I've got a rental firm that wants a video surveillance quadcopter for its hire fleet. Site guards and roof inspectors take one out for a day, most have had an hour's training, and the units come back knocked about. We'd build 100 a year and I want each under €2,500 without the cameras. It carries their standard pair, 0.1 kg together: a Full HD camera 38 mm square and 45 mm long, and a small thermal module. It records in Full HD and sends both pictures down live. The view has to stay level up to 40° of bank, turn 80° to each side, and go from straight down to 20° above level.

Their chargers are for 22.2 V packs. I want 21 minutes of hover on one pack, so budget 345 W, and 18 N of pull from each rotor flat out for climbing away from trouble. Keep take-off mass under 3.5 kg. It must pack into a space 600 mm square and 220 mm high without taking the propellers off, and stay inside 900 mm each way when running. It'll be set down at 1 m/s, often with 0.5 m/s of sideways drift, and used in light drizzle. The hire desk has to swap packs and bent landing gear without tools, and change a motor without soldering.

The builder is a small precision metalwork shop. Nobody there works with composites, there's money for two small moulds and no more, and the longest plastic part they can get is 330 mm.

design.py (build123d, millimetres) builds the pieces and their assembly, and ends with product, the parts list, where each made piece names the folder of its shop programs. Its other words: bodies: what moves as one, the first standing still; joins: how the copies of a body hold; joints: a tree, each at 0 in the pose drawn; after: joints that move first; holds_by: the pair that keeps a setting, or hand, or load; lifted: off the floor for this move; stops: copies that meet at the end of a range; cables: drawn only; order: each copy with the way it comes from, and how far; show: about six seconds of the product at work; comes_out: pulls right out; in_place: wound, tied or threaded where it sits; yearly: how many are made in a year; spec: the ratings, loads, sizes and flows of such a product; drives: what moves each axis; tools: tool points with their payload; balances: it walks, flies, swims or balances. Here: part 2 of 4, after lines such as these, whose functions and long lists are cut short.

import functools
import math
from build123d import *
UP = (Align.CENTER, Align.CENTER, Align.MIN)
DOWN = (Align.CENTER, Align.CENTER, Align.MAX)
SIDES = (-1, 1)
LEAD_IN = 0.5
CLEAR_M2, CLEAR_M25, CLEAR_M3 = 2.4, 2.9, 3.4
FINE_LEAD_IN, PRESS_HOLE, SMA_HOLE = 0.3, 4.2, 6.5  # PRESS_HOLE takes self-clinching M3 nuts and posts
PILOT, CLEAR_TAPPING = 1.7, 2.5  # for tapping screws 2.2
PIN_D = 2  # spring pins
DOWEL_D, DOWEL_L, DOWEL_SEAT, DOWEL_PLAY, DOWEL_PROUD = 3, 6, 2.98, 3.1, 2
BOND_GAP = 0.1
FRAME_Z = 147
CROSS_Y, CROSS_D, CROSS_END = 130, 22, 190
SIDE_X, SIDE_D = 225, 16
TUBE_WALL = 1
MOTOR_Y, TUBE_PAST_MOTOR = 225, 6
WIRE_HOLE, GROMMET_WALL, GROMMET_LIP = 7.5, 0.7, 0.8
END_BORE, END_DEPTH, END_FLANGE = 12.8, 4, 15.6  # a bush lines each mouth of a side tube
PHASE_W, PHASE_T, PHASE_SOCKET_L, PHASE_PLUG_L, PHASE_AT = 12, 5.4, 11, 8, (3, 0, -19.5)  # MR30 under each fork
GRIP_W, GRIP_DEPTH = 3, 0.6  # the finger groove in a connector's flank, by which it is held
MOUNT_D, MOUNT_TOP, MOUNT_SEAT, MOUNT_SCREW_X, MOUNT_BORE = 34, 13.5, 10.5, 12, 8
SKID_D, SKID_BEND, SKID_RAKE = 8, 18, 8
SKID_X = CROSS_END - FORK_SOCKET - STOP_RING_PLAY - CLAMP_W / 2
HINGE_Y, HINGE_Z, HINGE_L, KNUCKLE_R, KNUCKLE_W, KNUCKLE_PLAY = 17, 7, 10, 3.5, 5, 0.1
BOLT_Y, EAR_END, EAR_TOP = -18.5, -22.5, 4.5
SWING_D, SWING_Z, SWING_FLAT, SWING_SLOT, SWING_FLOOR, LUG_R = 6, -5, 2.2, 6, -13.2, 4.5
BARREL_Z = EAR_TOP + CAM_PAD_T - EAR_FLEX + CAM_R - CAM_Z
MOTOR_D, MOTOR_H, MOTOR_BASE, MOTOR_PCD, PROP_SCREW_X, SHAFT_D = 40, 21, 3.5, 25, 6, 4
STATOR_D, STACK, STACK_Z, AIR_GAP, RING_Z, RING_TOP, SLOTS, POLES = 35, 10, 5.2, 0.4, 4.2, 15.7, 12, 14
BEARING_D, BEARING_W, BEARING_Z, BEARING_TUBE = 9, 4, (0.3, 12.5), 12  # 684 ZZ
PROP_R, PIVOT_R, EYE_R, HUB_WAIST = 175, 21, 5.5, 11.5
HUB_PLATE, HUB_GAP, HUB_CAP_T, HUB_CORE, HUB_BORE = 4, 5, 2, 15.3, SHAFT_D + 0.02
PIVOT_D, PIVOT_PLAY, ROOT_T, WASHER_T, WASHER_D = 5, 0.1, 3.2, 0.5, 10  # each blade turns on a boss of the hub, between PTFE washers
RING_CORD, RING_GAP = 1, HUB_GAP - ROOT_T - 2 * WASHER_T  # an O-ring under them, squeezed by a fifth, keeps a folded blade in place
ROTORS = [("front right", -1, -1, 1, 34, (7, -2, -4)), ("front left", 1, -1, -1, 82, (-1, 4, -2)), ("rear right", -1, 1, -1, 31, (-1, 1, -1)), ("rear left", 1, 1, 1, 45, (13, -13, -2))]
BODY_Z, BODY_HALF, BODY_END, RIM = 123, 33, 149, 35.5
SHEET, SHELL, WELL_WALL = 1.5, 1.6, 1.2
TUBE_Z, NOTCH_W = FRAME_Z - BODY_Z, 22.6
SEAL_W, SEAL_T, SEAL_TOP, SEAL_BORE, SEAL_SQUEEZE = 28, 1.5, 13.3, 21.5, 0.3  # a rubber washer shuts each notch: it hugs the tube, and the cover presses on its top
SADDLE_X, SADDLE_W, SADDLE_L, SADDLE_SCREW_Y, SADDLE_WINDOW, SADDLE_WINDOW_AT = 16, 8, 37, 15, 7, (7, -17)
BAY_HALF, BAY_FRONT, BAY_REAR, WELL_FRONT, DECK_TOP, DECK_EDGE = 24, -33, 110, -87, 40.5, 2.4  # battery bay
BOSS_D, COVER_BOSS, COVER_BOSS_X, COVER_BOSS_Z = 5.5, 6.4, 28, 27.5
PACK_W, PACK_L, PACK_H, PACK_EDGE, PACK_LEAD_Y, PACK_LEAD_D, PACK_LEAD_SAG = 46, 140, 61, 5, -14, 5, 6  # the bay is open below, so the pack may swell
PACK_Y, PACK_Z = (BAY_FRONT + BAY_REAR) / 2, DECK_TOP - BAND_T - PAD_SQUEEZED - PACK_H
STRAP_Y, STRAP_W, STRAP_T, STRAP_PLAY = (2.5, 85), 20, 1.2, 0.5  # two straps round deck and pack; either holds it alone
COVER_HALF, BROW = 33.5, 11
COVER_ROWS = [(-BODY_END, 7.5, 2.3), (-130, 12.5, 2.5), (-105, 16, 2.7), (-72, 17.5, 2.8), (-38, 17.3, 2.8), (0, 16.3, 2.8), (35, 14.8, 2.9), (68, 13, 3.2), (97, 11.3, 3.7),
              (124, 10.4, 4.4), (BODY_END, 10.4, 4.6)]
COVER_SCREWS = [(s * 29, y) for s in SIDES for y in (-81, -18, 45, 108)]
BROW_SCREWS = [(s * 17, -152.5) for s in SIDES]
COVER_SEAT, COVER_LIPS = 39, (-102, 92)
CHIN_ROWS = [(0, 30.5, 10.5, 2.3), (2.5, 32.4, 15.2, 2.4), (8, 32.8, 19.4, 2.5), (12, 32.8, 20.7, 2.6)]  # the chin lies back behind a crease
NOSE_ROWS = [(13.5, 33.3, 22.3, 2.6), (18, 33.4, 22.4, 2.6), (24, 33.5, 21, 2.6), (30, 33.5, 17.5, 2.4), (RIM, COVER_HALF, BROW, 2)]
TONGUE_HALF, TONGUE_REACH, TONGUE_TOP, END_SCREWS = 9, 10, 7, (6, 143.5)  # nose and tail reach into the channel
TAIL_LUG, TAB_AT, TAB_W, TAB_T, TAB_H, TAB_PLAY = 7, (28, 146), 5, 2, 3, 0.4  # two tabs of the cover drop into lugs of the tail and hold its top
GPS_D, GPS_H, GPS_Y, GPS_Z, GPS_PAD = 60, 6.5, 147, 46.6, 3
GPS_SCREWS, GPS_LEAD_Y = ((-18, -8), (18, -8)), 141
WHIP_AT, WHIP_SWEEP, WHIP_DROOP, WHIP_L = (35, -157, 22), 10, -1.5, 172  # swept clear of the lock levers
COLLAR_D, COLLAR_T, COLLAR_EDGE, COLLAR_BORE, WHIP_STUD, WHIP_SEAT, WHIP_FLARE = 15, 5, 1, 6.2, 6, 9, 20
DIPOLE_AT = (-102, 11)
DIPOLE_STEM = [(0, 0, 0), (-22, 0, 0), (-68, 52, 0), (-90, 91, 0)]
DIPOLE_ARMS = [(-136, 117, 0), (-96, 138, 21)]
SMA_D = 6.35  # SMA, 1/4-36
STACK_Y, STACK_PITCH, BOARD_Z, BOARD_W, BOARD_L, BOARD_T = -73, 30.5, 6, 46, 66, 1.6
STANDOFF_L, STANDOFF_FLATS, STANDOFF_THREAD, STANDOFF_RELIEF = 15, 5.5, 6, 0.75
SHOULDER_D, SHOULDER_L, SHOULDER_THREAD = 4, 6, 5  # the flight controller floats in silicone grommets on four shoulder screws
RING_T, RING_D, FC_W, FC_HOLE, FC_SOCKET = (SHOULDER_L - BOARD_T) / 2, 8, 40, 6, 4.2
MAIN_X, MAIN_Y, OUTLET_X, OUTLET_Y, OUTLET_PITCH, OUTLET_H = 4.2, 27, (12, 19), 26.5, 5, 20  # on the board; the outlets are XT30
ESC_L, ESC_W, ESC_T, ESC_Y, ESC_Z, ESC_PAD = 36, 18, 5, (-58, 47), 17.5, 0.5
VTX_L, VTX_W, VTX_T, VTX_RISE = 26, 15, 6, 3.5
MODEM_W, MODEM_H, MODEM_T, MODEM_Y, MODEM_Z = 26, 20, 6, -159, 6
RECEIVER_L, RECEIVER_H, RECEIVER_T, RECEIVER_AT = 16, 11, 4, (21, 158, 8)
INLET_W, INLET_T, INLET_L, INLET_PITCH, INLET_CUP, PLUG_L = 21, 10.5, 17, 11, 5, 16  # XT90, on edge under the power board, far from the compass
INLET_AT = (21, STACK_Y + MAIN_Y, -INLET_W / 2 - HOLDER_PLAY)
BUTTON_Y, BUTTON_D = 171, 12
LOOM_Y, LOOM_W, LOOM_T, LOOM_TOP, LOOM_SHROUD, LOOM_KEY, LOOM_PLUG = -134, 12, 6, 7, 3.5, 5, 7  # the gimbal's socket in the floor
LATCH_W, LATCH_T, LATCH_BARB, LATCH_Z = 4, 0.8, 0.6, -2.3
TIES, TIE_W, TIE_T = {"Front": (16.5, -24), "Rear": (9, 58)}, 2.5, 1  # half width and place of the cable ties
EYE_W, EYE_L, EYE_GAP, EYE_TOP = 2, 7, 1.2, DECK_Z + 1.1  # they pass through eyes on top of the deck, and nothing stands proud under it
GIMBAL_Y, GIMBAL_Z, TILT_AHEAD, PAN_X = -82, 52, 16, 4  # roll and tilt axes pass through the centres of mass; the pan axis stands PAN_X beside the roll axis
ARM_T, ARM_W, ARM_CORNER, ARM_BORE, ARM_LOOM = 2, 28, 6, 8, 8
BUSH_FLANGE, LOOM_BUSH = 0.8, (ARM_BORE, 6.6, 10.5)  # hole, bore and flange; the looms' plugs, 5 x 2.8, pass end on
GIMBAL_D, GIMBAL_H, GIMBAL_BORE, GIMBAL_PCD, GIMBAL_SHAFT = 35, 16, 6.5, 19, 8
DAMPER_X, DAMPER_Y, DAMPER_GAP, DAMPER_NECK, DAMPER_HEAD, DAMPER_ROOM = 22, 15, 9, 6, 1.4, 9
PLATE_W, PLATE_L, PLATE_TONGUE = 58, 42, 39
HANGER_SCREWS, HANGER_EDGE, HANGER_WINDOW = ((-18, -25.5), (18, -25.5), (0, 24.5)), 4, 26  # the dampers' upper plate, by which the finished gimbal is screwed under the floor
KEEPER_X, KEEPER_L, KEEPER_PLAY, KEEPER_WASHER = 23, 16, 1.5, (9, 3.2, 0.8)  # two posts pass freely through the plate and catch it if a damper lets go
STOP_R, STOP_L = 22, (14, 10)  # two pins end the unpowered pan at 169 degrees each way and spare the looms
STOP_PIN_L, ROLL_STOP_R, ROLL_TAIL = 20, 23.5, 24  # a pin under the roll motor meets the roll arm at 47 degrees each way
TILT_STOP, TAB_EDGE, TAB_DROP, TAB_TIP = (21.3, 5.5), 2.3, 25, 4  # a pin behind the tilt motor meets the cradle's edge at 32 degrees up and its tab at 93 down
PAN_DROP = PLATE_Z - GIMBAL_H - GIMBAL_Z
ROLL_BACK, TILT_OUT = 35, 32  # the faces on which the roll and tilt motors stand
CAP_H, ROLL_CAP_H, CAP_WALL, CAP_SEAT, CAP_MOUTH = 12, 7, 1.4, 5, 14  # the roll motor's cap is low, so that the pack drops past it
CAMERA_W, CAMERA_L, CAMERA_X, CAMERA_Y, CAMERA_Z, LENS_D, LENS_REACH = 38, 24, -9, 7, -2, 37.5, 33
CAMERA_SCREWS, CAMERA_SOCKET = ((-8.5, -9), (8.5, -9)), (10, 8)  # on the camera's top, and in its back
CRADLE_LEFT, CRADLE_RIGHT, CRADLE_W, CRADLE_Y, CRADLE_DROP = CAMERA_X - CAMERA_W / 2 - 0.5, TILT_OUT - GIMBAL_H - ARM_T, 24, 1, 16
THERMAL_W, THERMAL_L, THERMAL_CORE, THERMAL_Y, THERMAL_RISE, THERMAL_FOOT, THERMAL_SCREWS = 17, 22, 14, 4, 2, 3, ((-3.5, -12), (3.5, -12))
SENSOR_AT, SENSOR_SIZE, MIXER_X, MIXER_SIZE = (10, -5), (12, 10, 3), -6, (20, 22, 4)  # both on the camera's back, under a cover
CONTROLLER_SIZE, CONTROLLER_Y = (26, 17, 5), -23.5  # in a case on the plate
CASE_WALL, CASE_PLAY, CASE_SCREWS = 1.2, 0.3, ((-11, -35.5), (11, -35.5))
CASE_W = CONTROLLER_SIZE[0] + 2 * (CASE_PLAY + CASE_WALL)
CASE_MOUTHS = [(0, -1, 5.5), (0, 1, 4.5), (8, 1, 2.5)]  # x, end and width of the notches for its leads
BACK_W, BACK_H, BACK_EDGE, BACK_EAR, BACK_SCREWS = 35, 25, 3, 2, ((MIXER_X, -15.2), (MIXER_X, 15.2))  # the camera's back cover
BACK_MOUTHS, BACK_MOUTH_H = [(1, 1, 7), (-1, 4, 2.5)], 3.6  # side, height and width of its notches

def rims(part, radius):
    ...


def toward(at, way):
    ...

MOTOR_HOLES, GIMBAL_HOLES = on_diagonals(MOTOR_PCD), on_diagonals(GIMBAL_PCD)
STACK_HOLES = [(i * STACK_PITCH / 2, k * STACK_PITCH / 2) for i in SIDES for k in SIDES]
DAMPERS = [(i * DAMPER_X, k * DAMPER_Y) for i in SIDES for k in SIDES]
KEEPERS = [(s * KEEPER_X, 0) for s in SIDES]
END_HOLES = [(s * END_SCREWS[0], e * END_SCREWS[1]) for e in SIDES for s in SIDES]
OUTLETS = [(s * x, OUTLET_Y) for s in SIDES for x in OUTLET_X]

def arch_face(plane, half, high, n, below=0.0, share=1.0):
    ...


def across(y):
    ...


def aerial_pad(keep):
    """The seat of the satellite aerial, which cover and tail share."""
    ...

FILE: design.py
def cover_form(wall):
    """The cover's outer body, or with a wall the room inside it: a brow and the long crown."""
    half, below = COVER_HALF - wall, wall / 2
    _, brow_high, brow_n = COVER_ROWS[0]
    brow = [(math.sin(math.radians(a)), math.cos(math.radians(a))) for a in (0, 15, 30, 45, 58, 70, 80)]
    with BuildPart() as form:
        loft([arch_face(across(y), half, high - wall, n, below) for y, high, n in COVER_ROWS])
        loft([arch_face(across(-BODY_END - (BROW - 1.5 * wall) * s), half * c, (brow_high - wall) * c, brow_n, below) for s, c in brow])
    return form.part


def make_cover():
    outer, inner, pad = cover_form(0), cover_form(SHELL), aerial_pad(Keep.TOP)
    with BuildPart() as room:
        add(inner)
        with Locations(*[(x + math.copysign(2, x), y, RIM) for x, y in COVER_SCREWS]):  # screw bosses
            Box(COVER_BOSS + 4, COVER_BOSS, RIM, mode=Mode.SUBTRACT)
        with Locations(*[(x, y - 4, RIM) for x, y in BROW_SCREWS]):
            Box(COVER_BOSS + 2, COVER_BOSS + 10, RIM, mode=Mode.SUBTRACT)
        with Locations(*[(s * BODY_HALF, y, RIM) for s in SIDES for y in COVER_LIPS]):
            Box(6, 12, RIM, mode=Mode.SUBTRACT)
        with Locations(*[(s * (TAB_AT[0] + TAB_W / 2), TAB_AT[1], RIM) for s in SIDES]):
            Box(2 * TAB_W, TAB_T, RIM, mode=Mode.SUBTRACT)
        with Locations(*[(s * BODY_HALF, e * CROSS_Y, TUBE_Z + SEAL_TOP - SEAL_SQUEEZE) for s in SIDES for e in SIDES]):  # ledges that press on the tube seals
            Box(2 * (SHEET + SEAL_T + LEAD_IN), SEAL_W, RIM, align=UP, mode=Mode.SUBTRACT)
    with BuildPart() as cover:
        add(outer)
        add(room.part, mode=Mode.SUBTRACT)
        with Locations(*[(s * TAB_AT[0], TAB_AT[1], RIM) for s in SIDES]):
            Box(TAB_W, TAB_T, TAB_H, align=DOWN)
        chamfer(cover.edges().filter_by(Axis.X).group_by(Axis.Z)[0], LEAD_IN)
        with Locations(*[(s * (BODY_HALF - SHEET - 0.9), y, RIM) for s in SIDES for y in COVER_LIPS]):  # lips that centre it in the channel
            Box(1.2, 12, 2, align=DOWN)
        add(pad)
        with Locations(*[(x, GPS_Y + y, GPS_Z) for x, y in GPS_SCREWS]):
            Cylinder(CLEAR_M25 / 2, 3 * GPS_PAD, mode=Mode.SUBTRACT)
        with Locations((0, GPS_LEAD_Y, GPS_Z)):
            Cylinder(4, 3 * GPS_PAD, mode=Mode.SUBTRACT)
        for spots, d in ((COVER_SCREWS, 4.6), (BROW_SCREWS, 5.6)):
            with Locations(*[(x, y, COVER_SEAT) for x, y in spots]):
                Cylinder(CLEAR_TAPPING / 2, RIM, mode=Mode.SUBTRACT)
                Cylinder(d / 2, RIM, align=UP, mode=Mode.SUBTRACT)
    return cover.part


def whip_place(s):
    """The outer face of an aerial's boss; z points along the aerial."""
    sweep, droop = math.radians(WHIP_SWEEP), math.radians(WHIP_DROOP)
    return toward((s * WHIP_AT[0], *WHIP_AT[1:]), (s, -math.tan(sweep), -math.tan(droop)))


def end_tongue(e):
    """The block by which nose or tail lies on the channel's floor."""
    with BuildPart() as tongue:
        with BuildSketch(Plane.YZ):
            steps = [(2.5, 1), (0, 1), (0, SHEET), (LEAD_IN - TONGUE_REACH, SHEET), (-TONGUE_REACH, SHEET + LEAD_IN), (-TONGUE_REACH, TONGUE_TOP), (0, TONGUE_TOP), (2.5, TONGUE_TOP / 2)]
            Polygon(*[(e * (BODY_END + y), z) for y, z in steps[::-e]], align=None)
        extrude(amount=TONGUE_HALF, both=True)
        with Locations(*[spot for spot in END_HOLES if spot[1] * e > 0]):
            Cylinder(PILOT / 2, TONGUE_TOP, align=UP, mode=Mode.SUBTRACT)
    return tongue.part


def make_nose():
    level = lambda z: Plane((0, -BODY_END, z), x_dir=(-1, 0, 0), z_dir=(0, 0, 1))
    tongue = end_tongue(-1)
    inner = [(SHELL, 29.6, 12, 2), *[(z + 1.5 * (z < 5), half - SHELL, reach - 1.3 * SHELL, n) for z, half, reach, n in CHIN_ROWS[1:] + NOSE_ROWS[2:-1]], (RIM + 0.5, COVER_HALF - SHELL, BROW - 3.2, 2)]
    with BuildPart() as room:
        loft([arch_face(level(z), half, reach, n, 1) for z, half, reach, n in inner])
        with Locations(*[(x, y - 6, COVER_BOSS_Z + 1) for x, y in BROW_SCREWS]):  # bosses for the cover's screws
            Box(COVER_BOSS, COVER_BOSS + 12, RIM, align=UP, mode=Mode.SUBTRACT)
        with Locations((0, MODEM_Y - SHELL / 2, 0)):  # web for the modem
            Box(MODEM_W, SHELL, MODEM_Z + MODEM_H, align=UP, mode=Mode.SUBTRACT)
    with BuildPart() as nose:
        for rows in (CHIN_ROWS, [CHIN_ROWS[-1], NOSE_ROWS[0]], NOSE_ROWS):
            loft([arch_face(level(z), half, reach, n) for z, half, reach, n in rows])
        add(room.part, mode=Mode.SUBTRACT)
        with Locations(*[whip_place(s) for s in SIDES]):
            Cone(WHIP_FLARE / 2, COLLAR_D / 2 - 0.5, WHIP_SEAT, align=DOWN)
            Cylinder((WHIP_STUD + 0.4) / 2, WHIP_SEAT, align=DOWN, mode=Mode.SUBTRACT)
        split(bisect_by=across(-BODY_END), keep=Keep.TOP)
        add(tongue)
        with Locations(*[(x, y, RIM) for x, y in BROW_SCREWS]):
            Cylinder(PILOT / 2, RIM - COVER_BOSS_Z, align=DOWN, mode=Mode.SUBTRACT)
    return nose.part


def make_tail():
    # its roof is parted from the cover under the aerial, so that the cover fits the printer
    _, high, n = COVER_ROWS[-1]
    tongue, pad = end_tongue(1), aerial_pad(Keep.BOTTOM)
    with BuildPart() as tail:
        for wall, mode in ((0, Mode.ADD), (SHELL, Mode.SUBTRACT)):
            with BuildPart(mode=mode) as form:
                with Locations((0, BODY_END, wall)):
                    Cylinder(BODY_HALF - wall, RIM - wall, align=UP)
                fillet(form.edges().group_by(Axis.Z)[0], 2 * SHEET - wall)
                split(bisect_by=across(BODY_END), keep=Keep.BOTTOM)
                revolve(arch_face(across(BODY_END), COVER_HALF - wall, high - wall, n, share=0.5), Axis((0, BODY_END, 0), (0, 0, 1)), 180)
        add([tongue, pad])
        with BuildSketch(Plane.XY.offset(RIM - TAB_PLAY)):
            with Locations((0, BODY_END)):
                Circle(BODY_HALF - SHELL / 2)
                Rectangle(2 * (BAY_HALF + WELL_WALL), 2 * BODY_HALF, mode=Mode.SUBTRACT)
            with Locations(*[(s * (BODY_HALF - SHEET), BODY_END) for s in SIDES]):
                Rectangle(2 * (SEAL_T + TAB_PLAY), BODY_HALF, align=(Align.CENTER, Align.MAX), mode=Mode.SUBTRACT)
            with Locations((0, BODY_END - TAIL_LUG)):
                Rectangle(2 * BODY_HALF, BODY_HALF, align=(Align.CENTER, Align.MAX), mode=Mode.SUBTRACT)
        extrude(amount=-TAIL_LUG)
        with Locations((0, TAB_AT[1], RIM)):
            Box(2 * BODY_HALF, TAB_T + 2 * TAB_PLAY, TAB_H + TAB_PLAY, align=DOWN, mode=Mode.SUBTRACT)
        with Locations((0, BUTTON_Y, 0)):  # safety button and receiver
            Cylinder((BUTTON_D + 0.4) / 2, 2 * SHELL, mode=Mode.SUBTRACT)
        with Locations((RECEIVER_AT[0] - SHELL / 2, RECEIVER_AT[1], SHELL)):
            Box(SHELL, RECEIVER_L, RECEIVER_AT[2] + RECEIVER_H - SHELL, align=UP)
    return tail.part


def make_aerial_collar():
    with BuildPart() as collar:
        Cylinder(COLLAR_D / 2, COLLAR_T, align=UP)
        chamfer(collar.edges().sort_by(Axis.Z)[-1], COLLAR_EDGE)
        Cylinder(COLLAR_BORE / 2, COLLAR_T, align=UP, mode=Mode.SUBTRACT)
        chamfer(rims(collar, COLLAR_BORE / 2).sort_by(Axis.Z)[-1], LEAD_IN)
    return collar.part


MAIN_HOLE, OUTLET_HOLE, MOUNTING_HOLE, BOARD_CORNER = 3.75, 1.8, 3.2, 2


def make_power_board():
    with BuildPart() as board:
        with BuildSketch():
            RectangleRounded(BOARD_W, BOARD_L, BOARD_CORNER)
            with Locations(*STACK_HOLES):
                Circle(MOUNTING_HOLE / 2, mode=Mode.SUBTRACT)
            with Locations(*[(s * MAIN_X, MAIN_Y) for s in SIDES]):
                Circle(MAIN_HOLE / 2, mode=Mode.SUBTRACT)
            with Locations(*OUTLETS), GridLocations(1, OUTLET_PITCH, 1, 2):
                Circle(OUTLET_HOLE / 2, mode=Mode.SUBTRACT)
        extrude(amount=BOARD_T)
    return board.part


# ---------------------------------------------------------------- gimbal

def bent_strip(plane, corners, width):
    """A strip of the gimbal's sheet along the middle line through corners, bent at an inside radius of one thickness."""
    with BuildPart() as strip:
        with BuildSketch(plane):
            with BuildLine():
                FilletPolyline(*corners, radius=1.5 * ARM_T)
            trace(line_width=ARM_T)
        extrude(amount=width / 2, both=True)
        ends = [plane.from_local_coords(corners[k]) + plane.z_dir * s * width / 2 for k in (0, -1) for s in SIDES]
        fillet([edge for edge in strip.edges() if any((edge.center() - end).length < 1e-3 for end in ends)], ARM_CORNER)
    return strip.part


def motor_face_holes():
    with BuildPart() as holes:
        Cylinder(ARM_BORE / 2, 2 * ARM_T)
        with Locations(*GIMBAL_HOLES):
            Cylinder(CLEAR_M25 / 2, 2 * ARM_T)
    return holes.part


def make_gimbal_hanger():
    (x, front), (_, rear) = HANGER_SCREWS[1:]
    with BuildPart() as hanger:
        with BuildSketch():
            RectangleRounded(PLATE_W, PLATE_L, ARM_CORNER)
            with Locations((0, front - HANGER_EDGE)):
                RectangleRounded(2 * (x + HANGER_EDGE), -front, HANGER_EDGE, align=(Align.CENTER, Align.MIN))
            with Locations((0, rear / 2)):
                SlotCenterToCenter(rear, 2 * HANGER_EDGE, rotation=90)
            Circle(HANGER_WINDOW / 2, mode=Mode.SUBTRACT)
            for spots, d in ((DAMPERS, DAMPER_NECK), (KEEPERS, PRESS_HOLE), (HANGER_SCREWS, CLEAR_M3)):
                with Locations(*spots):
                    Circle(d / 2, mode=Mode.SUBTRACT)
        extrude(amount=ARM_T)
    return hanger.part


def make_gimbal_plate():
    holes = motor_face_holes()
    with BuildPart() as plate:
        with BuildSketch():
            RectangleRounded(PLATE_W, PLATE_L, ARM_CORNER)
            RectangleRounded(CASE_W, PLATE_TONGUE, 2, align=(Align.CENTER, Align.MAX))  # carries the controller
            for spots, d in ((DAMPERS, DAMPER_NECK), (KEEPERS, PRESS_HOLE + 2 * KEEPER_PLAY), ([(0, -STOP_R)], PRESS_HOLE), (CASE_SCREWS, CLEAR_TAPPING)):
                with Locations(*spots):
                    Circle(d / 2, mode=Mode.SUBTRACT)
        extrude(amount=ARM_T)
        add(holes, mode=Mode.SUBTRACT)
    return plate.part


def make_controller_case():
    """A lid on the gimbal plate, which shuts the controller in; its thick front wall takes the screws and guides the supply leads."""
    width, length, high = CONTROLLER_SIZE
    room, rear = high + CASE_PLAY, CONTROLLER_Y + length / 2 + CASE_PLAY + CASE_WALL
    with BuildPart() as case:
        with BuildSketch():
            with Locations((0, rear)):
                RectangleRounded(CASE_W, rear + PLATE_TONGUE, 2, align=(Align.CENTER, Align.MAX))
        extrude(amount=room + CASE_WALL)
        fillet(case.edges().group_by(Axis.Z)[-1], 1)
        with BuildSketch():
            with Locations((0, CONTROLLER_Y)):
                RectangleRounded(width + 2 * CASE_PLAY, length + 2 * CASE_PLAY, 1)
            for x, end, wide in CASE_MOUTHS:
                with Locations((x, CONTROLLER_Y + end * length / 2)):
                    Rectangle(wide, length)
            with Locations(*CASE_SCREWS):
                Circle(PILOT / 2)
        extrude(amount=room, mode=Mode.SUBTRACT)
    return case.part


PAN_LOOM_Z, ROLL_LOOM_Y, ROLL_LOOM_Z = PAN_DROP - 12, 21.5 - TILT_AHEAD, -6.5  # where the looms change sides on the arms
ROLL_FRONT = ROLL_BACK - GIMBAL_H
CHEEK_LEFT, CHEEK_RIGHT, CRADLE_TOP = CRADLE_LEFT - ARM_T / 2, CRADLE_RIGHT + ARM_T / 2, CAMERA_Z + (CAMERA_W + ARM_T) / 2
PAN_LINE = Plane.YZ, [(-ARM_W / 2, PAN_DROP - ARM_T / 2), (ROLL_BACK + ARM_T / 2, PAN_DROP - ARM_T / 2), (ROLL_BACK + ARM_T / 2, -ROLL_STOP_R - ARM_CORNER)]
ROLL_LINE = Plane.XY, [(-ROLL_TAIL, ROLL_FRONT - ARM_T / 2), (TILT_OUT + ARM_T / 2, ROLL_FRONT - ARM_T / 2), (TILT_OUT + ARM_T / 2, -TILT_AHEAD - ARM_W / 2)]
CRADLE_LINE = Plane.XZ.offset(-CRADLE_Y), [(CHEEK_LEFT, -CRADLE_DROP), (CHEEK_LEFT, CRADLE_TOP), (CHEEK_RIGHT, CRADLE_TOP), (CHEEK_RIGHT, -CRADLE_DROP)]
# each stop pin stands in the far face of its arm
PAN_PIN, ROLL_PIN = toward((PAN_X, STOP_R, PAN_DROP - ARM_T), (0, 0, 1)), toward((0, ROLL_BACK + ARM_T, -ROLL_STOP_R), (0, -1, 0))
TILT_PIN = toward((TILT_OUT + ARM_T, TILT_STOP[0] - TILT_AHEAD, TILT_STOP[1]), (-1, 0, 0))


def make_pan_arm():
    strip, holes = bent_strip(*PAN_LINE, ARM_W), motor_face_holes()
    with BuildPart() as arm:
        add(strip)
        with Locations((PAN_X, 0, PAN_DROP), Location((0, ROLL_BACK, 0), (90, 0, 0))):
            add(holes, mode=Mode.SUBTRACT)
        with Locations(PAN_PIN, ROLL_PIN):
            Cylinder(PRESS_HOLE / 2, ARM_T, align=UP, mode=Mode.SUBTRACT)
        with Locations((0, ROLL_BACK, PAN_LOOM_Z)):
            Cylinder(ARM_LOOM / 2, 2 * ARM_T, rotation=(90, 0, 0), mode=Mode.SUBTRACT)
    return arm.part


def make_roll_arm():
    strip, holes = bent_strip(*ROLL_LINE, ARM_W), motor_face_holes()
    with BuildPart() as arm:
        add(strip)
        with Locations(Location((0, ROLL_FRONT, 0), (90, 0, 0)), Location((TILT_OUT, -TILT_AHEAD, 0), (0, 90, 0))):
            add(holes, mode=Mode.SUBTRACT)
        with Locations(TILT_PIN):
            Cylinder(PRESS_HOLE / 2, ARM_T, align=UP, mode=Mode.SUBTRACT)
        with Locations((TILT_OUT, ROLL_LOOM_Y, ROLL_LOOM_Z)):
            Cylinder(ARM_LOOM / 2, 2 * ARM_T, rotation=(0, 90, 0), mode=Mode.SUBTRACT)
    return arm.part


KEY_HOLE = 4.5  # lets the key reach the tilt motor's screws


def make_camera_cradle():
    strip, holes = bent_strip(*CRADLE_LINE, CRADLE_W), motor_face_holes()
    front = CRADLE_Y - CRADLE_W / 2
    with BuildPart() as cradle:
        add(strip)
        with BuildSketch(Plane.YZ.offset(CRADLE_RIGHT)) as tab:
            Polygon((front, ARM_CORNER - CRADLE_DROP), (TAB_EDGE - TAB_TIP, -TAB_DROP), (TAB_EDGE, -TAB_DROP), (TAB_EDGE, ARM_CORNER - CRADLE_DROP), align=None)
            fillet(tab.vertices().group_by(Axis.Y)[0], 1.5)
        extrude(amount=ARM_T)
        with Locations(Location((CHEEK_RIGHT, 0, 0), (0, 90, 0))):
            add(holes, mode=Mode.SUBTRACT)
        with BuildSketch(Plane.YZ.offset(CHEEK_LEFT)):
            Circle(ARM_BORE / 2)
            with Locations(*GIMBAL_HOLES):
                Circle(KEY_HOLE / 2)
            with Locations(*THERMAL_SCREWS):
                Circle(2 / 2)
        extrude(amount=ARM_T, both=True, mode=Mode.SUBTRACT)
        with Locations(*[(CAMERA_X + x, CAMERA_Y + y, CRADLE_TOP) for x, y in CAMERA_SCREWS]):
            Cylinder(CLEAR_M25 / 2, 2 * ARM_T, mode=Mode.SUBTRACT)
    return cradle.part


def make_camera_back():
    """Covers the video mixer, the inertial sensor and the camera's socket."""
    high = MIXER_SIZE[2] + CASE_PLAY + CASE_WALL
    with BuildPart() as back:
        Box(BACK_W, BACK_H, high, align=UP)
        fillet(back.edges().filter_by(Axis.X).group_by(Axis.Z)[-1], BACK_EDGE)
        with BuildSketch():
            with Locations((MIXER_X, 0)):
                SlotCenterToCenter(2 * BACK_SCREWS[1][1], 2 * CLEAR_M25, rotation=90)
            with Locations(*BACK_SCREWS):
                Circle(CLEAR_M25 / 2, mode=Mode.SUBTRACT)
        extrude(amount=BACK_EAR)
        with BuildSketch(Plane.YZ):
            RectangleRounded(BACK_H - 2 * CASE_WALL, 2 * (high - CASE_WALL), BACK_EDGE - CASE_WALL)
        extrude(amount=BACK_W / 2 - CASE_WALL, both=True, mode=Mode.SUBTRACT)
        for s, at, wide in BACK_MOUTHS:
            with Locations((s * BACK_W / 2, -at, 0)):
                Box(4 * CASE_WALL, wide, BACK_MOUTH_H, align=UP, mode=Mode.SUBTRACT)
    return back.part


def make_gimbal_cap(high=CAP_H):
    """Covers a motor's screws and the looms' bend into its shaft; the looms come in at +y."""
    room = high - CAP_WALL - 0.4
    with BuildPart() as cap:
        with BuildSketch():
            RectangleRounded(ARM_W, ARM_W, ARM_CORNER)
        extrude(amount=high)
        fillet(cap.edges().group_by(Axis.Z)[-1], 2.5)
        with BuildSketch():
            RectangleRounded(ARM_W - 2 * CAP_WALL, ARM_W - 2 * CAP_WALL, ARM_CORNER - CAP_WALL)
            with Locations(*GIMBAL_HOLES[2:]):
                Circle(3.9, mode=Mode.SUBTRACT)
        extrude(amount=room, mode=Mode.SUBTRACT)
        with Locations((0, ARM_W / 2, 0)):
            Box(CAP_MOUTH, 4 * CAP_WALL, ROLL_CAP_H - CAP_WALL - 0.4, align=UP, mode=Mode.SUBTRACT)
        with Locations(*[(x, y, CAP_SEAT) for x, y in GIMBAL_HOLES[2:]]):
            Cylinder(CLEAR_M25 / 2, CAP_SEAT, align=DOWN, mode=Mode.SUBTRACT)
            Cylinder(5.2 / 2, high, align=UP, mode=Mode.SUBTRACT)
    return cap.part


def make_roll_cap():
    return make_gimbal_cap(ROLL_CAP_H)


def make_thermal_housing():
    with BuildPart() as housing:
        with Locations((0, THERMAL_Y, THERMAL_RISE)):
            Box(THERMAL_W, THERMAL_L, THERMAL_W)
        fillet(housing.edges().filter_by(Axis.Y).group_by(Axis.X)[0], 2)
        chamfer(housing.edges().group_by(Axis.Y)[-1], 1)
        with BuildSketch(Plane.YZ.offset(THERMAL_W / 2)):  # its foot on the cradle
            with Locations((0, LEAD_IN - CRADLE_DROP)):
                RectangleRounded(THERMAL_CORE - 1, 2 * CRADLE_DROP - 9, 3, align=(Align.CENTER, Align.MIN))
            with Locations(*THERMAL_SCREWS):
                Circle(CLEAR_M2 / 2, mode=Mode.SUBTRACT)
        extrude(amount=THERMAL_FOOT)
        with Locations(toward((THERMAL_W / 2 + THERMAL_FOOT, 0, 0), (1, 0, 0))):  # the spigot locates it
            Cylinder(ARM_BORE / 2 - 0.25, ARM_T - 0.2, align=UP)
        chamfer(housing.faces().sort_by(Axis.X)[-1].edges(), FINE_LEAD_IN)
        with Locations((0, THERMAL_Y - SHELL, THERMAL_RISE)):
            Box(THERMAL_CORE + 0.5, THERMAL_L, THERMAL_CORE + 0.5, mode=Mode.SUBTRACT)
        with Locations(toward((0, THERMAL_Y, THERMAL_RISE), (0, 1, 0))):  # the module's plug goes in from behind
            Cylinder(ARM_LOOM / 2, THERMAL_L, align=UP, mode=Mode.SUBTRACT)
    return housing.part


# ---------------------------------------------------------------- bought motors

def stator(d, stack, bore):
    with BuildPart() as wound:
        with BuildSketch():
            Circle(d / 2)
            Circle(d / 2 - 1, mode=Mode.SUBTRACT)
            with PolarLocations(d / 2, SLOTS, 180 / SLOTS):
                Rectangle(4, 1.6, mode=Mode.SUBTRACT)
            with PolarLocations(d / 4, SLOTS):
                Rectangle(d / 2 - 1, 2)
            Circle(d / 4 + 0.5)
            Circle(bore / 2, mode=Mode.SUBTRACT)
        extrude(amount=stack)
        with Locations((0, 0, stack / 2)), PolarLocations(3 * d / 8 - 0.3, SLOTS):  # the coils
            Box(d / 4 - 2.4, d / 8, stack + 2.4)
    return wound.part


def magnet_ring(d, inner, high):
    with BuildPart() as ring:
        with BuildSketch():
            Circle(d / 2)
            Circle(inner / 2, mode=Mode.SUBTRACT)
            with PolarLocations(inner / 2, POLES):  # the gaps between the magnets
                Rectangle(2.6, 1.6, mode=Mode.SUBTRACT)
        extrude(amount=high)
    return ring.part


def ball_bearing(bore, d, width):
    with BuildPart() as bearing:
        Cylinder(d / 2, width, align=UP)
        Cylinder(bore / 2 + 0.02, width, align=UP, mode=Mode.SUBTRACT)
        with BuildSketch(Plane.XY, Plane.XY.offset(width - 0.2)):  # the shields lie back
            Circle(d / 2 - 0.6)
            Circle(bore / 2 + 0.7, mode=Mode.SUBTRACT)
        extrude(amount=0.2, mode=Mode.SUBTRACT)
    return bearing.part


def make_motor_base():
    with BuildPart() as base:
        with BuildSketch():
            Circle(MOTOR_D / 2 - 0.5)
            with PolarLocations(12.5, 4):
                SlotOverall(11, 7, rotation=90, mode=Mode.SUBTRACT)
            with Locations(*MOTOR_HOLES):
                Circle(3 / 2, mode=Mode.SUBTRACT)
        extrude(amount=MOTOR_BASE)
        chamfer(rims(base, MOTOR_D / 2 - 0.5).sort_by(Axis.Z)[0], 1)
        Cylinder(BEARING_TUBE / 2, BEARING_Z[1] + BEARING_W, align=UP)
        Cylinder(BEARING_D / 2 - 0.6, MOTOR_H, align=UP, mode=Mode.SUBTRACT)
        with Locations((0, 0, BEARING_Z[0] + BEARING_W), Location((0, 0, BEARING_Z[1]), (180, 0, 0))):
            Cylinder(BEARING_D / 2, 2 * BEARING_W, align=DOWN, mode=Mode.SUBTRACT)
    return base.part


def make_motor_stator():
    return stator(STATOR_D, STACK, BEARING_TUBE)


def make_motor_bearing():
    return ball_bearing(SHAFT_D, BEARING_D, BEARING_W)


def make_motor_magnet_ring():
    return magnet_ring(MOTOR_D, STATOR_D + 2 * AIR_GAP, RING_TOP - RING_Z)


def make_motor_bell():
    r = MOTOR_D / 2
    with BuildPart() as bell:
        with BuildSketch(Plane.XZ):
            Polygon((SHAFT_D / 2, 16.9), (8.6, 16.9), (8.6, 18.6), (r - 3, 17.4), (r - 1.5, RING_TOP), (r, RING_TOP), (r, 18), (r - 2.5, 19.6), (9, MOTOR_H), (SHAFT_D / 2, MOTOR_H), align=None)
        revolve(axis=Axis.Z)
        with BuildSketch():
            with PolarLocations(13.4, 6, 30):
                RectangleRounded(6.5, 8, 2.5)
            with Locations(*[(s * PROP_SCREW_X, 0) for s in SIDES]):
                Circle(3 / 2)
        extrude(amount=MOTOR_H, mode=Mode.SUBTRACT)
    return bell.part


def make_motor_shaft():
    with BuildPart() as shaft:
        Cylinder(SHAFT_D / 2, MOTOR_H + HUB_PLATE + HUB_GAP + HUB_CAP_T, align=UP)
        chamfer(shaft.edges().sort_by(Axis.Z)[-1], 0.4)
        with Locations((0, 0, BEARING_Z[0] - 0.05)):  # end screw and washer under the lower bearing
            Cylinder(2.7, 1.4, align=DOWN)
    return shaft.part


GIMBAL_BEARING, GIMBAL_BEARING_Z, GIMBAL_TUBE, GIMBAL_FACE = (GIMBAL_SHAFT, 12, 3.5), (1, 8.5), 14, 3.6


def make_gimbal_motor_base():
    with BuildPart() as base:
        Cylinder(GIMBAL_D / 2, GIMBAL_FACE, align=UP)
        chamfer(base.edges().sort_by(Axis.Z)[0], 0.6)
        with BuildSketch(Plane.XY.offset(GIMBAL_FACE / 2)):  # the seam between the stator's carrier and the encoder's lid
            Circle(GIMBAL_D)
            Circle(GIMBAL_D / 2 - 0.8, mode=Mode.SUBTRACT)
        extrude(amount=0.5, both=True, mode=Mode.SUBTRACT)
        Cylinder(GIMBAL_TUBE / 2, GIMBAL_BEARING_Z[1] + GIMBAL_BEARING[2], align=UP)
        Cylinder(GIMBAL_BEARING[1] / 2 - 0.6, GIMBAL_H, align=UP, mode=Mode.SUBTRACT)
        with Locations((0, 0, GIMBAL_BEARING_Z[0] + GIMBAL_BEARING[2]), Location((0, 0, GIMBAL_BEARING_Z[1]), (180, 0, 0))):
            Cylinder(GIMBAL_BEARING[1] / 2, 2 * GIMBAL_BEARING[2], align=DOWN, mode=Mode.SUBTRACT)
        with Locations(*GIMBAL_HOLES):
            Cylinder(2.5 / 2, GIMBAL_FACE, align=UP, mode=Mode.SUBTRACT)
    return base.part


def make_gimbal_motor_encoder():
    with BuildPart() as encoder:
        Cylinder(13.5, 0.8, align=UP)
        Cylinder(GIMBAL_TUBE / 2, 0.8, align=UP, mode=Mode.SUBTRACT)
        with Locations((0, 0, 0.8)), PolarLocations(12, 2, 0, 180):  # two Hall sensors read the magnets' field
            Box(2, 3, 0.5, align=UP)
    return encoder.part


def make_gimbal_motor_stator():
    return stator(28, 4, GIMBAL_TUBE)


def make_gimbal_motor_bearing():
    return ball_bearing(*GIMBAL_BEARING)


def make_gimbal_motor_magnet_ring():
    return magnet_ring(GIMBAL_D, 28 + 2 * AIR_GAP, GIMBAL_H - 2 * GIMBAL_FACE - 0.5)


def make_gimbal_motor_rotor():
    with BuildPart() as rotor:
        with Locations((0, 0, GIMBAL_H)):
            Cylinder(GIMBAL_D / 2, GIMBAL_FACE, align=DOWN)
        chamfer(rotor.edges().sort_by(Axis.Z)[-1], 0.8)
        with Locations((0, 0, GIMBAL_BEARING_Z[0] - 0.05)):  # hollow shaft with its retaining ring
            Cylinder(GIMBAL_SHAFT / 2, GIMBAL_H - GIMBAL_FACE, align=UP)
            Cylinder(GIMBAL_SHAFT / 2 + 0.7, 0.6, align=DOWN)
        Cylinder(GIMBAL_BORE / 2, GIMBAL_H, align=UP, mode=Mode.SUBTRACT)
        with Locations(*[(x, y, GIMBAL_H) for x, y in GIMBAL_HOLES]):
            Cylinder(2.5 / 2, GIMBAL_FACE, align=DOWN, mode=Mode.SUBTRACT)
    return rotor.part

# ---------------------------------------------------------------- bought electrics

def make_camera():
    with BuildPart() as camera:
        with BuildSketch(Plane.XZ):
            RectangleRounded(CAMERA_W, CAMERA_W, 2.5)
        extrude(amount=CAMERA_L / 2, both=True)
        chamfer(camera.edges().group_by(Axis.Y)[-1], 1.5)
        with BuildSketch():  # lens barrel, front rings and glass
            r, front = LENS_D / 2, -LENS_REACH
            Polygon((0, 0), (0, front + 0.8), (4, front + 1.2), (6, front + 2.5), (7, front + 1), (10, front + 1), (10.5, front + 2), (12, front + 2), (12.5, front), (r - 1.5, front),
                    (r, front + 1.5), (r, front + 9), (r - 1, front + 9.5), (r - 1, front + 12), (r, front + 12.5), (r, 0), align=None)
        revolve(axis=Axis.Y)
        with Locations(*[(x, y, CAMERA_W / 2) for x, y in CAMERA_SCREWS]):
            Cylinder(2.5 / 2, 4, align=DOWN, mode=Mode.SUBTRACT)
        with Locations((CAMERA_SOCKET[0], CAMERA_L / 2, CAMERA_SOCKET[1])):  # its socket
            Box(7, 4, 4, mode=Mode.SUBTRACT)
        with Locations(*[toward((x, CAMERA_L / 2, z), (0, -1, 0)) for x, z in BACK_SCREWS]):
            Cylinder(2.5 / 2, 4, align=UP, mode=Mode.SUBTRACT)
    return camera.part


def make_thermal_module():
    with BuildPart() as module:
        with Locations((0, -SHELL / 2, 0)):
            Box(THERMAL_CORE, THERMAL_L - SHELL, THERMAL_CORE)
        with BuildSketch(Plane.XZ.offset(THERMAL_L / 2)):
            Circle(THERMAL_W / 2)
        extrude(amount=8)
        fillet(module.edges().sort_by(Axis.Y)[0], 2)
        with Locations(toward((0, -THERMAL_L / 2 - 7, 0), (0, -1, 0))):
            Cone(3, 4.5, 1, align=UP, mode=Mode.SUBTRACT)
        with Locations((0, THERMAL_L / 2 - SHELL, 0)):  # its socket
            Box(3, 4, 5, mode=Mode.SUBTRACT)
    return module.part


def circuit_module(width, length, high, parts):
    """A bought board: the laminate, and on it shields, chips and sockets as (x, y, width, length, share of the height)."""
    with BuildPart() as module:
        with BuildSketch():
            RectangleRounded(width, length, 1)
        extrude(amount=1.2)
        for x, y, w, l, share in parts:
            with Locations((x, y, 0)):
                Box(w, l, high * share, align=UP)
    return module.part


def make_speed_controller():
    transistors = [(x, y, 5, 5, 0.5) for x in (-12.5, -7) for y in (-5.8, 0, 5.8)]
    return circuit_module(ESC_L, ESC_W, ESC_T, [*transistors, (0, 0, 5, 5, 0.45), (-16.7, 0, 2.4, 17, 1), (11, 0, 11, 8, 1), *[(0, s * 8.2, 33, 1.5, 0.8) for s in SIDES]])


def make_thermal_pad():
    with BuildPart() as pad:
        Box(ESC_L, ESC_W, ESC_PAD, align=UP)
    return pad.part


def make_video_transmitter():
    board = circuit_module(VTX_W, VTX_L, VTX_T, [(0, 4, 13, 15, 0.8), (3, -8, 8, 8, 1)])
    with BuildPart() as transmitter:
        with Locations((VTX_RISE, 0, 0)):
            add(board)
        Cylinder(SMA_D / 2, 10, align=DOWN)
    return transmitter.part


def make_modem():
    return circuit_module(MODEM_W, MODEM_H, MODEM_T, [(0, -2, 18, 14, 0.7), (0, 8, 9, 3.8, 1), (-11.5, 5, 2.8, 3, 0.8), (11.5, 5, 2.8, 3, 0.8)])


def make_receiver():
    return circuit_module(RECEIVER_L, RECEIVER_H, RECEIVER_T, [(-3, -2, 5, 5, 0.55), (5, -2, 3, 3, 1), (0, 3.9, 7, 3, 1)])


def make_gimbal_controller():
    return circuit_module(*CONTROLLER_SIZE, [(0, 0, 7, 7, 0.5), (-8, 0, 4, 4, 0.45), (8, 0, 4, 4, 0.45), (0, 6.4, 20, 4, 1), (0, -6.4, 12, 4, 1)])


def make_video_mixer():
    return circuit_module(*MIXER_SIZE, [(0, 3, 8, 8, 0.6), (0, -6.5, 5, 5, 0.9), *[(s * 8, 0, 4, 18, 1) for s in SIDES]])


def make_inertial_sensor():
    return circuit_module(*SENSOR_SIZE, [(0, -1, 10, 6, 1), (0, 3.7, 6, 2.4, 0.9)])


def make_flight_controller():
    with BuildPart() as controller:
        with BuildSketch():
            RectangleRounded(FC_W, FC_W, 3)
            with Locations(*STACK_HOLES):
                Circle(FC_HOLE / 2, mode=Mode.SUBTRACT)
        extrude(amount=BOARD_T)
        with Locations((0, 0, BOARD_T)):
            Box(10, 10, 1.4, rotation=(0, 0, 45), align=UP)
            with Locations((-8, 8), (8, -8)):
                Box(3, 3, 1, align=UP)
            with GridLocations(1, STACK_PITCH, 1, 2):
                Box(21, 4.2, FC_SOCKET, align=UP)
            with GridLocations(STACK_PITCH, 1, 2, 1):
                Box(4.2, 10, FC_SOCKET, align=UP)
    return controller.part


def make_satellite_aerial():
    with BuildPart() as aerial:
        with BuildSketch(Plane.XZ):
            with BuildLine():
                Polyline((0, GPS_H), (0, 0), (GPS_D / 2, 0), (GPS_D / 2, 2))
                Spline((GPS_D / 2, 2), (GPS_D / 2 - 2, 4), (GPS_D / 4, GPS_H - 0.5), (0, GPS_H), tangents=((0, 1), (-1, 0)))
            make_face()
        revolve(axis=Axis.Z)
        with BuildSketch(Plane.XY.offset(GPS_H - 1)):  # status lamp's window
            SlotOverall(9, 3)
        extrude(amount=1, mode=Mode.SUBTRACT)
        with Locations(*GPS_SCREWS):
            Cylinder(2.5 / 2, 4, align=UP, mode=Mode.SUBTRACT)
    return aerial.part


def make_whip_aerial():
    stud = COLLAR_T + WHIP_SEAT + 3.5
    with BuildPart() as whip:
        with BuildSketch(Plane.XZ):
            Polygon((0, -stud), (WHIP_STUD / 2, -stud), (WHIP_STUD / 2, 0), (4.6, 0), (4.6, 14), (4.2, 16), (3.9, 110), (2.4, 145), (2.2, WHIP_L - 1.5), (1, WHIP_L), (0, WHIP_L), align=None)
        revolve(axis=Axis.Z)
    return whip.part


def make_dipole():
    end = Vector(DIPOLE_STEM[-1])
    with BuildPart() as dipole:
        with BuildLine() as stem:
            FilletPolyline(*DIPOLE_STEM, radius=14)
        with BuildSketch(Plane.YZ):
            Circle(1.9)
        sweep(path=stem.wire())
        with Locations(end):
            Sphere(4.5)
        for tip in DIPOLE_ARMS:
            with Locations(toward(end, Vector(tip) - end)):
                Cylinder(2, (Vector(tip) - end).length, align=UP)
        with BuildSketch(Plane.YZ):  # SMA coupling nut
            RegularPolygon(4, 6, major_radius=False)
        extrude(amount=-9)
        with Locations(toward((0, 0, 0), (-1, 0, 0))):
            Cylinder(SMA_D / 2, 5.5, align=UP, mode=Mode.SUBTRACT)
    return dipole.part


def make_battery():
    with BuildPart() as pack:
        Box(PACK_W, PACK_L, PACK_H, align=UP)
        fillet(pack.edges(), PACK_EDGE)
    return pack.part


def make_battery_strap():
    low, lap = PACK_Z - STRAP_T, PACK_W - 2 * PACK_EDGE
    with BuildPart() as strap:
        for grown, mode in ((STRAP_T, Mode.ADD), (0, Mode.SUBTRACT)):
            with BuildSketch(Plane.XZ) as loop:
                with Locations((0, (PACK_Z + DECK_TOP) / 2)):
                    Rectangle(PACK_W + 2 * grown, DECK_TOP - PACK_Z + 2 * grown)
                fillet(loop.vertices().group_by(Axis.Y)[-1], WELL_WALL + grown)
                fillet(loop.vertices().group_by(Axis.Y)[0], PACK_EDGE + grown)
            extrude(amount=STRAP_W / 2, both=True, mode=mode)
        with Locations((lap / 2, 0, low)):  # the buckle, and the strap's end turned back from it
            Box(6, STRAP_W + 5, 2 * STRAP_T, align=(Align.MAX, Align.CENTER, Align.MAX))
            Box(lap - PACK_EDGE, STRAP_W, STRAP_T, align=(Align.MAX, Align.CENTER, Align.MAX))
    return strap.part


def plug_key(width, thick, x, tight=0.0):
    """The keyed outline of a connector whose poles stand along y."""
    with BuildSketch(Plane.YZ.offset(x)) as key:
        Rectangle(width - 2 + tight, thick - 1.8 + tight)
        chamfer(key.vertices().group_by(Axis.X)[0], thick / 5)
    return key.sketch


def keyed_socket(width, thick, length, grooves):
    """A socket with its mouth toward +x; grooves places the finger grooves in its flanks."""
    key = plug_key(width, thick, length)
    with BuildPart() as socket:
        Box(length, width, thick, align=(Align.MIN, Align.CENTER, Align.CENTER))
        fillet(socket.edges().filter_by(Axis.X), thick / 7)
        with Locations(*[Pos(length / 2, 0, 0) * at for at in grooves]):
            Box(GRIP_W, width, 2 * GRIP_DEPTH, mode=Mode.SUBTRACT)
        extrude(key, amount=-length / 2, mode=Mode.SUBTRACT)
    return socket.part


def keyed_plug(width, thick, length, socket):
    key = plug_key(width, thick, socket, 0.04)
    with BuildPart() as plug:
        with Locations((socket, 0, 0)):
            Box(length, width, thick, align=(Align.MIN, Align.CENTER, Align.CENTER))
        fillet(plug.edges().filter_by(Axis.X), thick / 7)
        extrude(key, amount=-socket / 2)
    return plug.part


def make_battery_socket():
    body = keyed_socket(INLET_W, INLET_T, INLET_L, [Pos(0, 0, s * INLET_T / 2) for s in SIDES])
    with BuildPart() as socket:
        add(body)
        with Locations(*[toward((0, s * INLET_PITCH / 2, 0), (-1, 0, 0)) for s in SIDES]):  # solder cups
            Cylinder(2.5, INLET_CUP, align=UP)
    return socket.part


def make_battery_plug():
    return keyed_plug(INLET_W, INLET_T, PLUG_L, INLET_L)


def make_phase_socket():
    return keyed_socket(PHASE_W, PHASE_T, PHASE_SOCKET_L, [Pos(0, s * PHASE_W / 2, 0) * Rot(90, 0, 0) for s in SIDES])


def make_phase_plug():
    return keyed_plug(PHASE_W, PHASE_T, PHASE_PLUG_L, PHASE_SOCKET_L)


def loom_key(tight):
    with BuildSketch(Plane.XY.offset(-LOOM_SHROUD)) as key:
        Rectangle(LOOM_W - 2 + tight, LOOM_T - 2 + tight)
        chamfer(key.vertices().group_by(Axis.X)[0], 1)
    return key.sketch


def make_gimbal_socket():
    key, face = loom_key(0), -LOOM_T / 2
    with BuildPart() as socket:
        with Locations((0, 0, -LOOM_SHROUD)):
            Box(LOOM_W, LOOM_T, LOOM_SHROUD + LOOM_TOP, align=UP)
        Box(LOOM_W + 3, LOOM_T + 2, 1, align=DOWN)
        with BuildSketch(Plane.XZ):  # two barbs hold it in the floor
            Polygon((LOOM_W / 2, SHEET + 0.1), (LOOM_W / 2 + 0.6, SHEET + 0.1), (LOOM_W / 2, SHEET + 3), align=None)
            mirror(about=Plane.YZ)
        extrude(amount=1.5, both=True)
        with BuildSketch(Plane.YZ):  # the catch for the plug's latch
            Polygon((face, LATCH_Z), (face - LATCH_BARB, LATCH_Z), (face, -LOOM_SHROUD), align=None)
        extrude(amount=LATCH_W / 2, both=True)
        extrude(key, amount=LOOM_KEY, mode=Mode.SUBTRACT)
    return socket.part


def make_gimbal_plug():
    key, face, hook = loom_key(0.04), -LOOM_T / 2, LATCH_Z + 0.05
    with BuildPart() as plug:
        with Locations((0, 0, -LOOM_SHROUD)):
            Box(LOOM_W, LOOM_T, LOOM_PLUG - LOOM_SHROUD, align=DOWN)
        extrude(key, amount=LOOM_KEY)
        with BuildSketch(Plane.YZ):  # the latch rocks on its root; a thumb presses its tail
            inner, outer = face - LATCH_T, face - 2 * LATCH_T
            Polygon((face, 1 - LOOM_PLUG), (inner, 1 - LOOM_PLUG), (inner, hook), (face, hook), (inner, hook + 1), (outer, hook + 1), (outer, -LOOM_PLUG - 2), (inner, -LOOM_PLUG - 2),
                    (inner, -LOOM_PLUG), (face, -LOOM_PLUG), align=None)
        extrude(amount=LATCH_W / 2, both=True)
    return plug.part


def make_outlet_socket():
    with BuildPart() as socket:
        Box(5.2, 10.2, 10.5, align=UP)
        with Locations((0, 0, 5)):
            Box(4, 9, 6, align=UP, mode=Mode.SUBTRACT)
        with GridLocations(1, OUTLET_PITCH, 1, 2):
            Cylinder(OUTLET_HOLE / 2 - 0.05, 3, align=DOWN)
    return socket.part


def make_outlet_plug():
    with BuildPart() as plug:
        with Locations((0, 0, 10.5)):
            Box(5.2, 10.2, OUTLET_H - 10.5, align=UP)
        chamfer(plug.edges().filter_by(Axis.Z).group_by(Axis.Y)[0], 1.2)
        with Locations((0, 0, 5)):
            Box(4.04, 9.04, 5.5, align=UP)
    return plug.part


def make_button_body():
    with BuildPart() as body:
        Cylinder(7, 1.5, align=UP)
        chamfer(body.edges().sort_by(Axis.Z)[-1], 0.8)
        Cylinder(BUTTON_D / 2, 12, align=DOWN)
        Cylinder(BUTTON_D / 2 - 1, 18, align=DOWN)
        with Locations(*[(s * 2.5, 0, -18) for s in SIDES]):
            Box(0.5, 2.2, 5, align=DOWN)
        with Locations((0, 0, -2.6)):
            Cylinder(4.6, 9, align=UP, mode=Mode.SUBTRACT)
    return body.part


def make_button_cap():
    with BuildPart() as button:
        with Locations((0, 0, -1)):
            Cylinder(4.5, 2.8, align=UP)
        fillet(button.edges().sort_by(Axis.Z)[-1], 0.25)
    return button.part


def make_damper():
    with BuildPart() as damper:
        with BuildSketch(Plane.XZ):
            neck, top, foot = DAMPER_NECK / 2, DAMPER_GAP + ARM_T, -ARM_T
            with BuildLine():
                Polyline((4, 0), (neck, 0), (neck, foot), (4.2, foot), (3, foot - DAMPER_HEAD), (1.6, foot - DAMPER_HEAD), (1.6, 0))
                ThreePointArc((1.6, 0), (3.6, DAMPER_GAP / 2), (1.6, DAMPER_GAP))
                Polyline((1.6, DAMPER_GAP), (1.6, top + DAMPER_HEAD), (3, top + DAMPER_HEAD), (4.2, top), (neck, top), (neck, DAMPER_GAP), (4, DAMPER_GAP))
                ThreePointArc((4, DAMPER_GAP), (5.5, DAMPER_GAP / 2), (4, 0))
            make_face()
        revolve(axis=Axis.Z)
    return damper.part


def make_grommet(hole, panel):
    with BuildPart() as grommet:
        Cylinder(hole / 2, panel, align=UP)
        with Locations((0, 0, -GROMMET_LIP), (0, 0, panel)):
            Cylinder(hole / 2 + GROMMET_LIP, GROMMET_LIP, align=UP)
        Cylinder(hole / 2 - GROMMET_WALL, 4 * panel, mode=Mode.SUBTRACT)
    return grommet.part


def make_bush(hole, bore, flange):
    with BuildPart() as bush:
        Cylinder(flange / 2, BUSH_FLANGE, align=UP)
        Cylinder((hole - BOND_GAP) / 2, ARM_T, align=DOWN)
        Cylinder(bore / 2, 2 * ARM_T, mode=Mode.SUBTRACT)
        fillet(rims(bush, bore / 2), FINE_LEAD_IN)
    return bush.part


def make_damping_ring():
    # its lips are 0.2 higher when free
    with BuildPart() as ring:
        Cylinder(RING_D / 2, SHOULDER_L, align=UP)
        fillet(ring.edges().filter_by(GeomType.CIRCLE), 1)
        with Locations((0, 0, RING_T)):
            Cylinder(RING_D / 2, BOARD_T, align=UP, mode=Mode.SUBTRACT)
            Cylinder(FC_HOLE / 2, BOARD_T, align=UP)
        Cylinder(SHOULDER_D / 2, SHOULDER_L, align=UP, mode=Mode.SUBTRACT)
    return ring.part


def make_friction_ring():
    with BuildPart() as ring:
        Torus((PIVOT_D + RING_CORD) / 2, RING_CORD / 2)
    return ring.part


def make_cable_tie(half):
    low, high = DECK_TOP + EYE_GAP, EYE_TOP
    with BuildPart() as tie:
        with BuildSketch(Plane.XZ):
            with Locations((0, (low + high) / 2)):
                RectangleRounded(2 * (half + TIE_T), high - low + 2 * TIE_T, TIE_T)
                Rectangle(2 * half, high - low, mode=Mode.SUBTRACT)
        extrude(amount=TIE_W / 2, both=True)
        with Locations((half, 0, high + TIE_T)):
            Box(3.6, 4.7, 4.4, align=(Align.MIN, Align.CENTER, Align.MAX))
    return tie.part


def make_tube_grommet(outer, inner, length, turn):
    """An oval grommet as it lies in the top of a tube along x, turned by 90 degrees in a slot across the tube."""
    with BuildPart() as grommet:
        for r0, r1, lip in ((inner / 2 - GROMMET_LIP, inner / 2, GROMMET_LIP), (inner / 2, outer / 2, 0), (outer / 2, outer / 2 + GROMMET_LIP, GROMMET_LIP)):
            with BuildPart():
                with BuildSketch(Plane.YZ):
                    Circle(r1)
                    Circle(r0, mode=Mode.SUBTRACT)
                extrude(amount=length, both=True)
                with BuildSketch():
                    SlotOverall(length + 2 * lip, WIRE_HOLE + 2 * lip, rotation=turn)
                    SlotOverall(length - 2 * GROMMET_WALL, WIRE_HOLE - 2 * GROMMET_WALL, rotation=turn, mode=Mode.SUBTRACT)
                extrude(amount=outer, mode=Mode.INTERSECT)
    return grommet.part


def make_end_bush():
    with BuildPart() as bush:
        Cylinder(END_FLANGE / 2, BUSH_FLANGE, align=UP)
        Cylinder(SIDE_D / 2 - TUBE_WALL - BOND_GAP / 2, END_DEPTH, align=DOWN)
        Cylinder(END_BORE / 2, 2 * END_DEPTH, mode=Mode.SUBTRACT)
        fillet(rims(bush, END_BORE / 2).sort_by(Axis.Z)[-1], LEAD_IN)
    return bush.part


# ---------------------------------------------------------------- fasteners

def screw(d, length, head, high, key, edge):
    """A screw with a hexagon socket; edge rounds its head."""
    with BuildPart() as bolt:
        Cylinder(head / 2, high, align=UP)
        fillet(bolt.edges().sort_by(Axis.Z)[-1], edge)
        Cylinder(d / 2, length, align=DOWN)
        chamfer(bolt.edges().sort_by(Axis.Z)[0], 0.12 * d)
        with BuildSketch(Plane.XY.offset(high)):
            RegularPolygon(key / 2, 6, major_radius=False)
        extrude(amount=-0.55 * high, mode=Mode.SUBTRACT)
    return bolt.part


def make_cap_screw(d, length):
    return screw(d, length, *{2: (3.8, 2, 1.5, 0.2), 3: (5.5, 3, 2.5, 0.3)}[d])


def make_button_screw(d, length):
    return screw(d, length, *{2.5: (4.7, 1.4, 1.5, 1.2), 3: (5.7, 1.65, 2, 1.4)}[d])


def make_tapping_screw(length):
    with BuildPart() as bolt:
        Cylinder(2.1, 1.8, align=UP)
        fillet(bolt.edges().sort_by(Axis.Z)[-1], 0.8)
        Cylinder(1.1, length, align=DOWN)
        chamfer(bolt.edges().sort_by(Axis.Z)[0], 0.85)
        with Locations((0, 0, 1.8)), PolarLocations(0, 2, 0, 180):
            Box(2.2, 0.5, 1, align=DOWN, mode=Mode.SUBTRACT)
    return bolt.part


def make_stack_screw():
    head = screw(SHOULDER_D, SHOULDER_L, 7, 3, 2, 0.3)
    with BuildPart() as bolt:
        with Locations((0, 0, SHOULDER_L)):
            add(head)
        Cylinder(3 / 2, SHOULDER_THREAD, align=DOWN)
        chamfer(bolt.edges().sort_by(Axis.Z)[0], 0.3)
        Cylinder(SHOULDER_D / 2, SHOULDER_L, align=UP)
    return bolt.part


def make_ring(d, bore, high):
    with BuildPart() as ring:
        Cylinder(d / 2, high, align=UP)
        Cylinder(bore / 2, high, align=UP, mode=Mode.SUBTRACT)
    return ring.part


def make_nut(d, flats, high):
    with BuildPart() as nut:
        with BuildSketch():
            RegularPolygon(flats / 2, 6, major_radius=False)
            Circle(d / 2, mode=Mode.SUBTRACT)
        extrude(amount=high)
    return nut.part


def make_clinch_nut():
    with BuildPart() as nut:
        Cylinder(6.3 / 2, 1.5, align=UP)
        Cylinder(PRESS_HOLE / 2, 0.9, align=DOWN)
        Cylinder(3 / 2, 3, mode=Mode.SUBTRACT)
    return nut.part


def make_standoff():
    with BuildPart() as standoff:
        Cylinder(0.59 * STANDOFF_FLATS, STANDOFF_L, align=UP)
        chamfer(standoff.edges().filter_by(GeomType.CIRCLE), 0.08 * STANDOFF_FLATS)
        with BuildSketch():
            RegularPolygon(STANDOFF_FLATS / 2, 6, major_radius=False, rotation=30)
        extrude(amount=STANDOFF_L, mode=Mode.INTERSECT)
        with Locations((0, 0, STANDOFF_L)):
            Cylinder(3 / 2, STANDOFF_THREAD, align=DOWN, mode=Mode.SUBTRACT)
        Cylinder(2.35 / 2, STANDOFF_RELIEF, align=DOWN)
        with Locations((0, 0, -STANDOFF_RELIEF)):
            Cylinder(3 / 2, STANDOFF_THREAD - STANDOFF_RELIEF, align=DOWN)
        chamfer(standoff.edges().group_by(Axis.Z)[0], 0.3)
    return standoff.part


def make_dowel(length):
    with BuildPart() as dowel:
        Cylinder(DOWEL_D / 2, length, align=UP)
        chamfer(dowel.edges().filter_by(GeomType.CIRCLE), 0.3)
    return dowel.part


def make_spring_pin(length):
    with BuildPart() as pin:
        Cylinder(PIN_D / 2, length)
        chamfer(pin.edges().filter_by(GeomType.CIRCLE), 0.2)
        Cylinder(PIN_D / 2 - 0.4, length, mode=Mode.SUBTRACT)
        Box(0.24, PIN_D, length, align=(Align.CENTER, Align.MIN, Align.CENTER), mode=Mode.SUBTRACT)
    return pin.part


# ---------------------------------------------------------------- places

FLIP, ALONG_X = Rot(180, 0, 0), Location(Plane.YZ)
BODY = Pos(0, 0, BODY_Z)
CORNERS = [(s, e) for _, s, e, *_ in ROTORS]
FORKS = [Pos(s * CROSS_END, e * CROSS_Y, FRAME_Z) * Rot(0, 0, 90 - 90 * s) for s, e in CORNERS]
TEES = [Pos(s * SIDE_X, e * CROSS_Y, FRAME_Z) * Rot(0, 0, 90 - 90 * s) for s, e in CORNERS]
MOUNTS = [Pos(s * SIDE_X, e * MOTOR_Y, FRAME_Z) * Rot(0, 0, 90 + 90 * e) for s, e in CORNERS]
CLAMPS = [Pos(s * SKID_X, e * CROSS_Y, FRAME_Z) * (Rot(SKID_RAKE, 0, 0) if e < 0 else Rot(0, 0, 180)) for s, e in CORNERS]
LEVERS = [clamp * Pos(0, BOLT_Y, BARREL_Z) for clamp in CLAMPS]
SWINGS = [clamp * Pos(0, BOLT_Y, SWING_Z) for clamp in CLAMPS]
HINGES = [clamp * Pos(0, HINGE_Y, HINGE_Z) for clamp in CLAMPS]
PHASE_SOCKETS = [fork * Pos(PHASE_AT) for fork in FORKS]
CROSS_TUBES = {e: Pos(0, e * CROSS_Y, FRAME_Z) * Rot(0, 0, 90 - 90 * e) for e in SIDES}  # the slots in their flanks face nose and tail
SADDLES = [Pos(s * SADDLE_X, e * CROSS_Y, FRAME_Z) for s, e in CORNERS]
MOTORS = [mount * Pos(0, 0, MOUNT_TOP) for mount in MOUNTS]
BELLS = [Pos(s * SIDE_X, e * MOTOR_Y, FRAME_Z + MOUNT_TOP) * Rot(0, 0, angle) for _, s, e, _, angle, _ in ROTORS]
HUBS = [bell * Pos(0, 0, MOTOR_H) for bell in BELLS]
PIVOTS = [hub * Rot(0, 0, 120 * k) * Pos(PIVOT_R, 0, HUB_PLATE) for hub in HUBS for k in range(3)]
FOLDS = [(name, hand, fold) for name, _, _, hand, _, folds in ROTORS for fold in folds]
BLADES = [pivot * Pos(0, 0, HUB_GAP - WASHER_T - ROOT_T / 2) * Rot(0, 0, fold) for pivot, (_, _, fold) in zip(PIVOTS, FOLDS)]
WALL_X = BODY_HALF - SHEET
ESCS = [BODY * Location(Plane((s * WALL_X, ESC_Y[e > 0], ESC_Z), x_dir=(0, -e, 0), z_dir=(-s, 0, 0))) for s, e in CORNERS]
STACK_AT = BODY * Pos(0, STACK_Y, 0)
TRANSMITTER = BODY * Location(Plane((-WALL_X, *DIPOLE_AT), x_dir=(0, 0, 1), z_dir=(1, 0, 0)))
BUTTON = BODY * Pos(0, BUTTON_Y, 0) * FLIP
INLET = BODY * Pos(INLET_AT) * Rot(90, 0, 0)
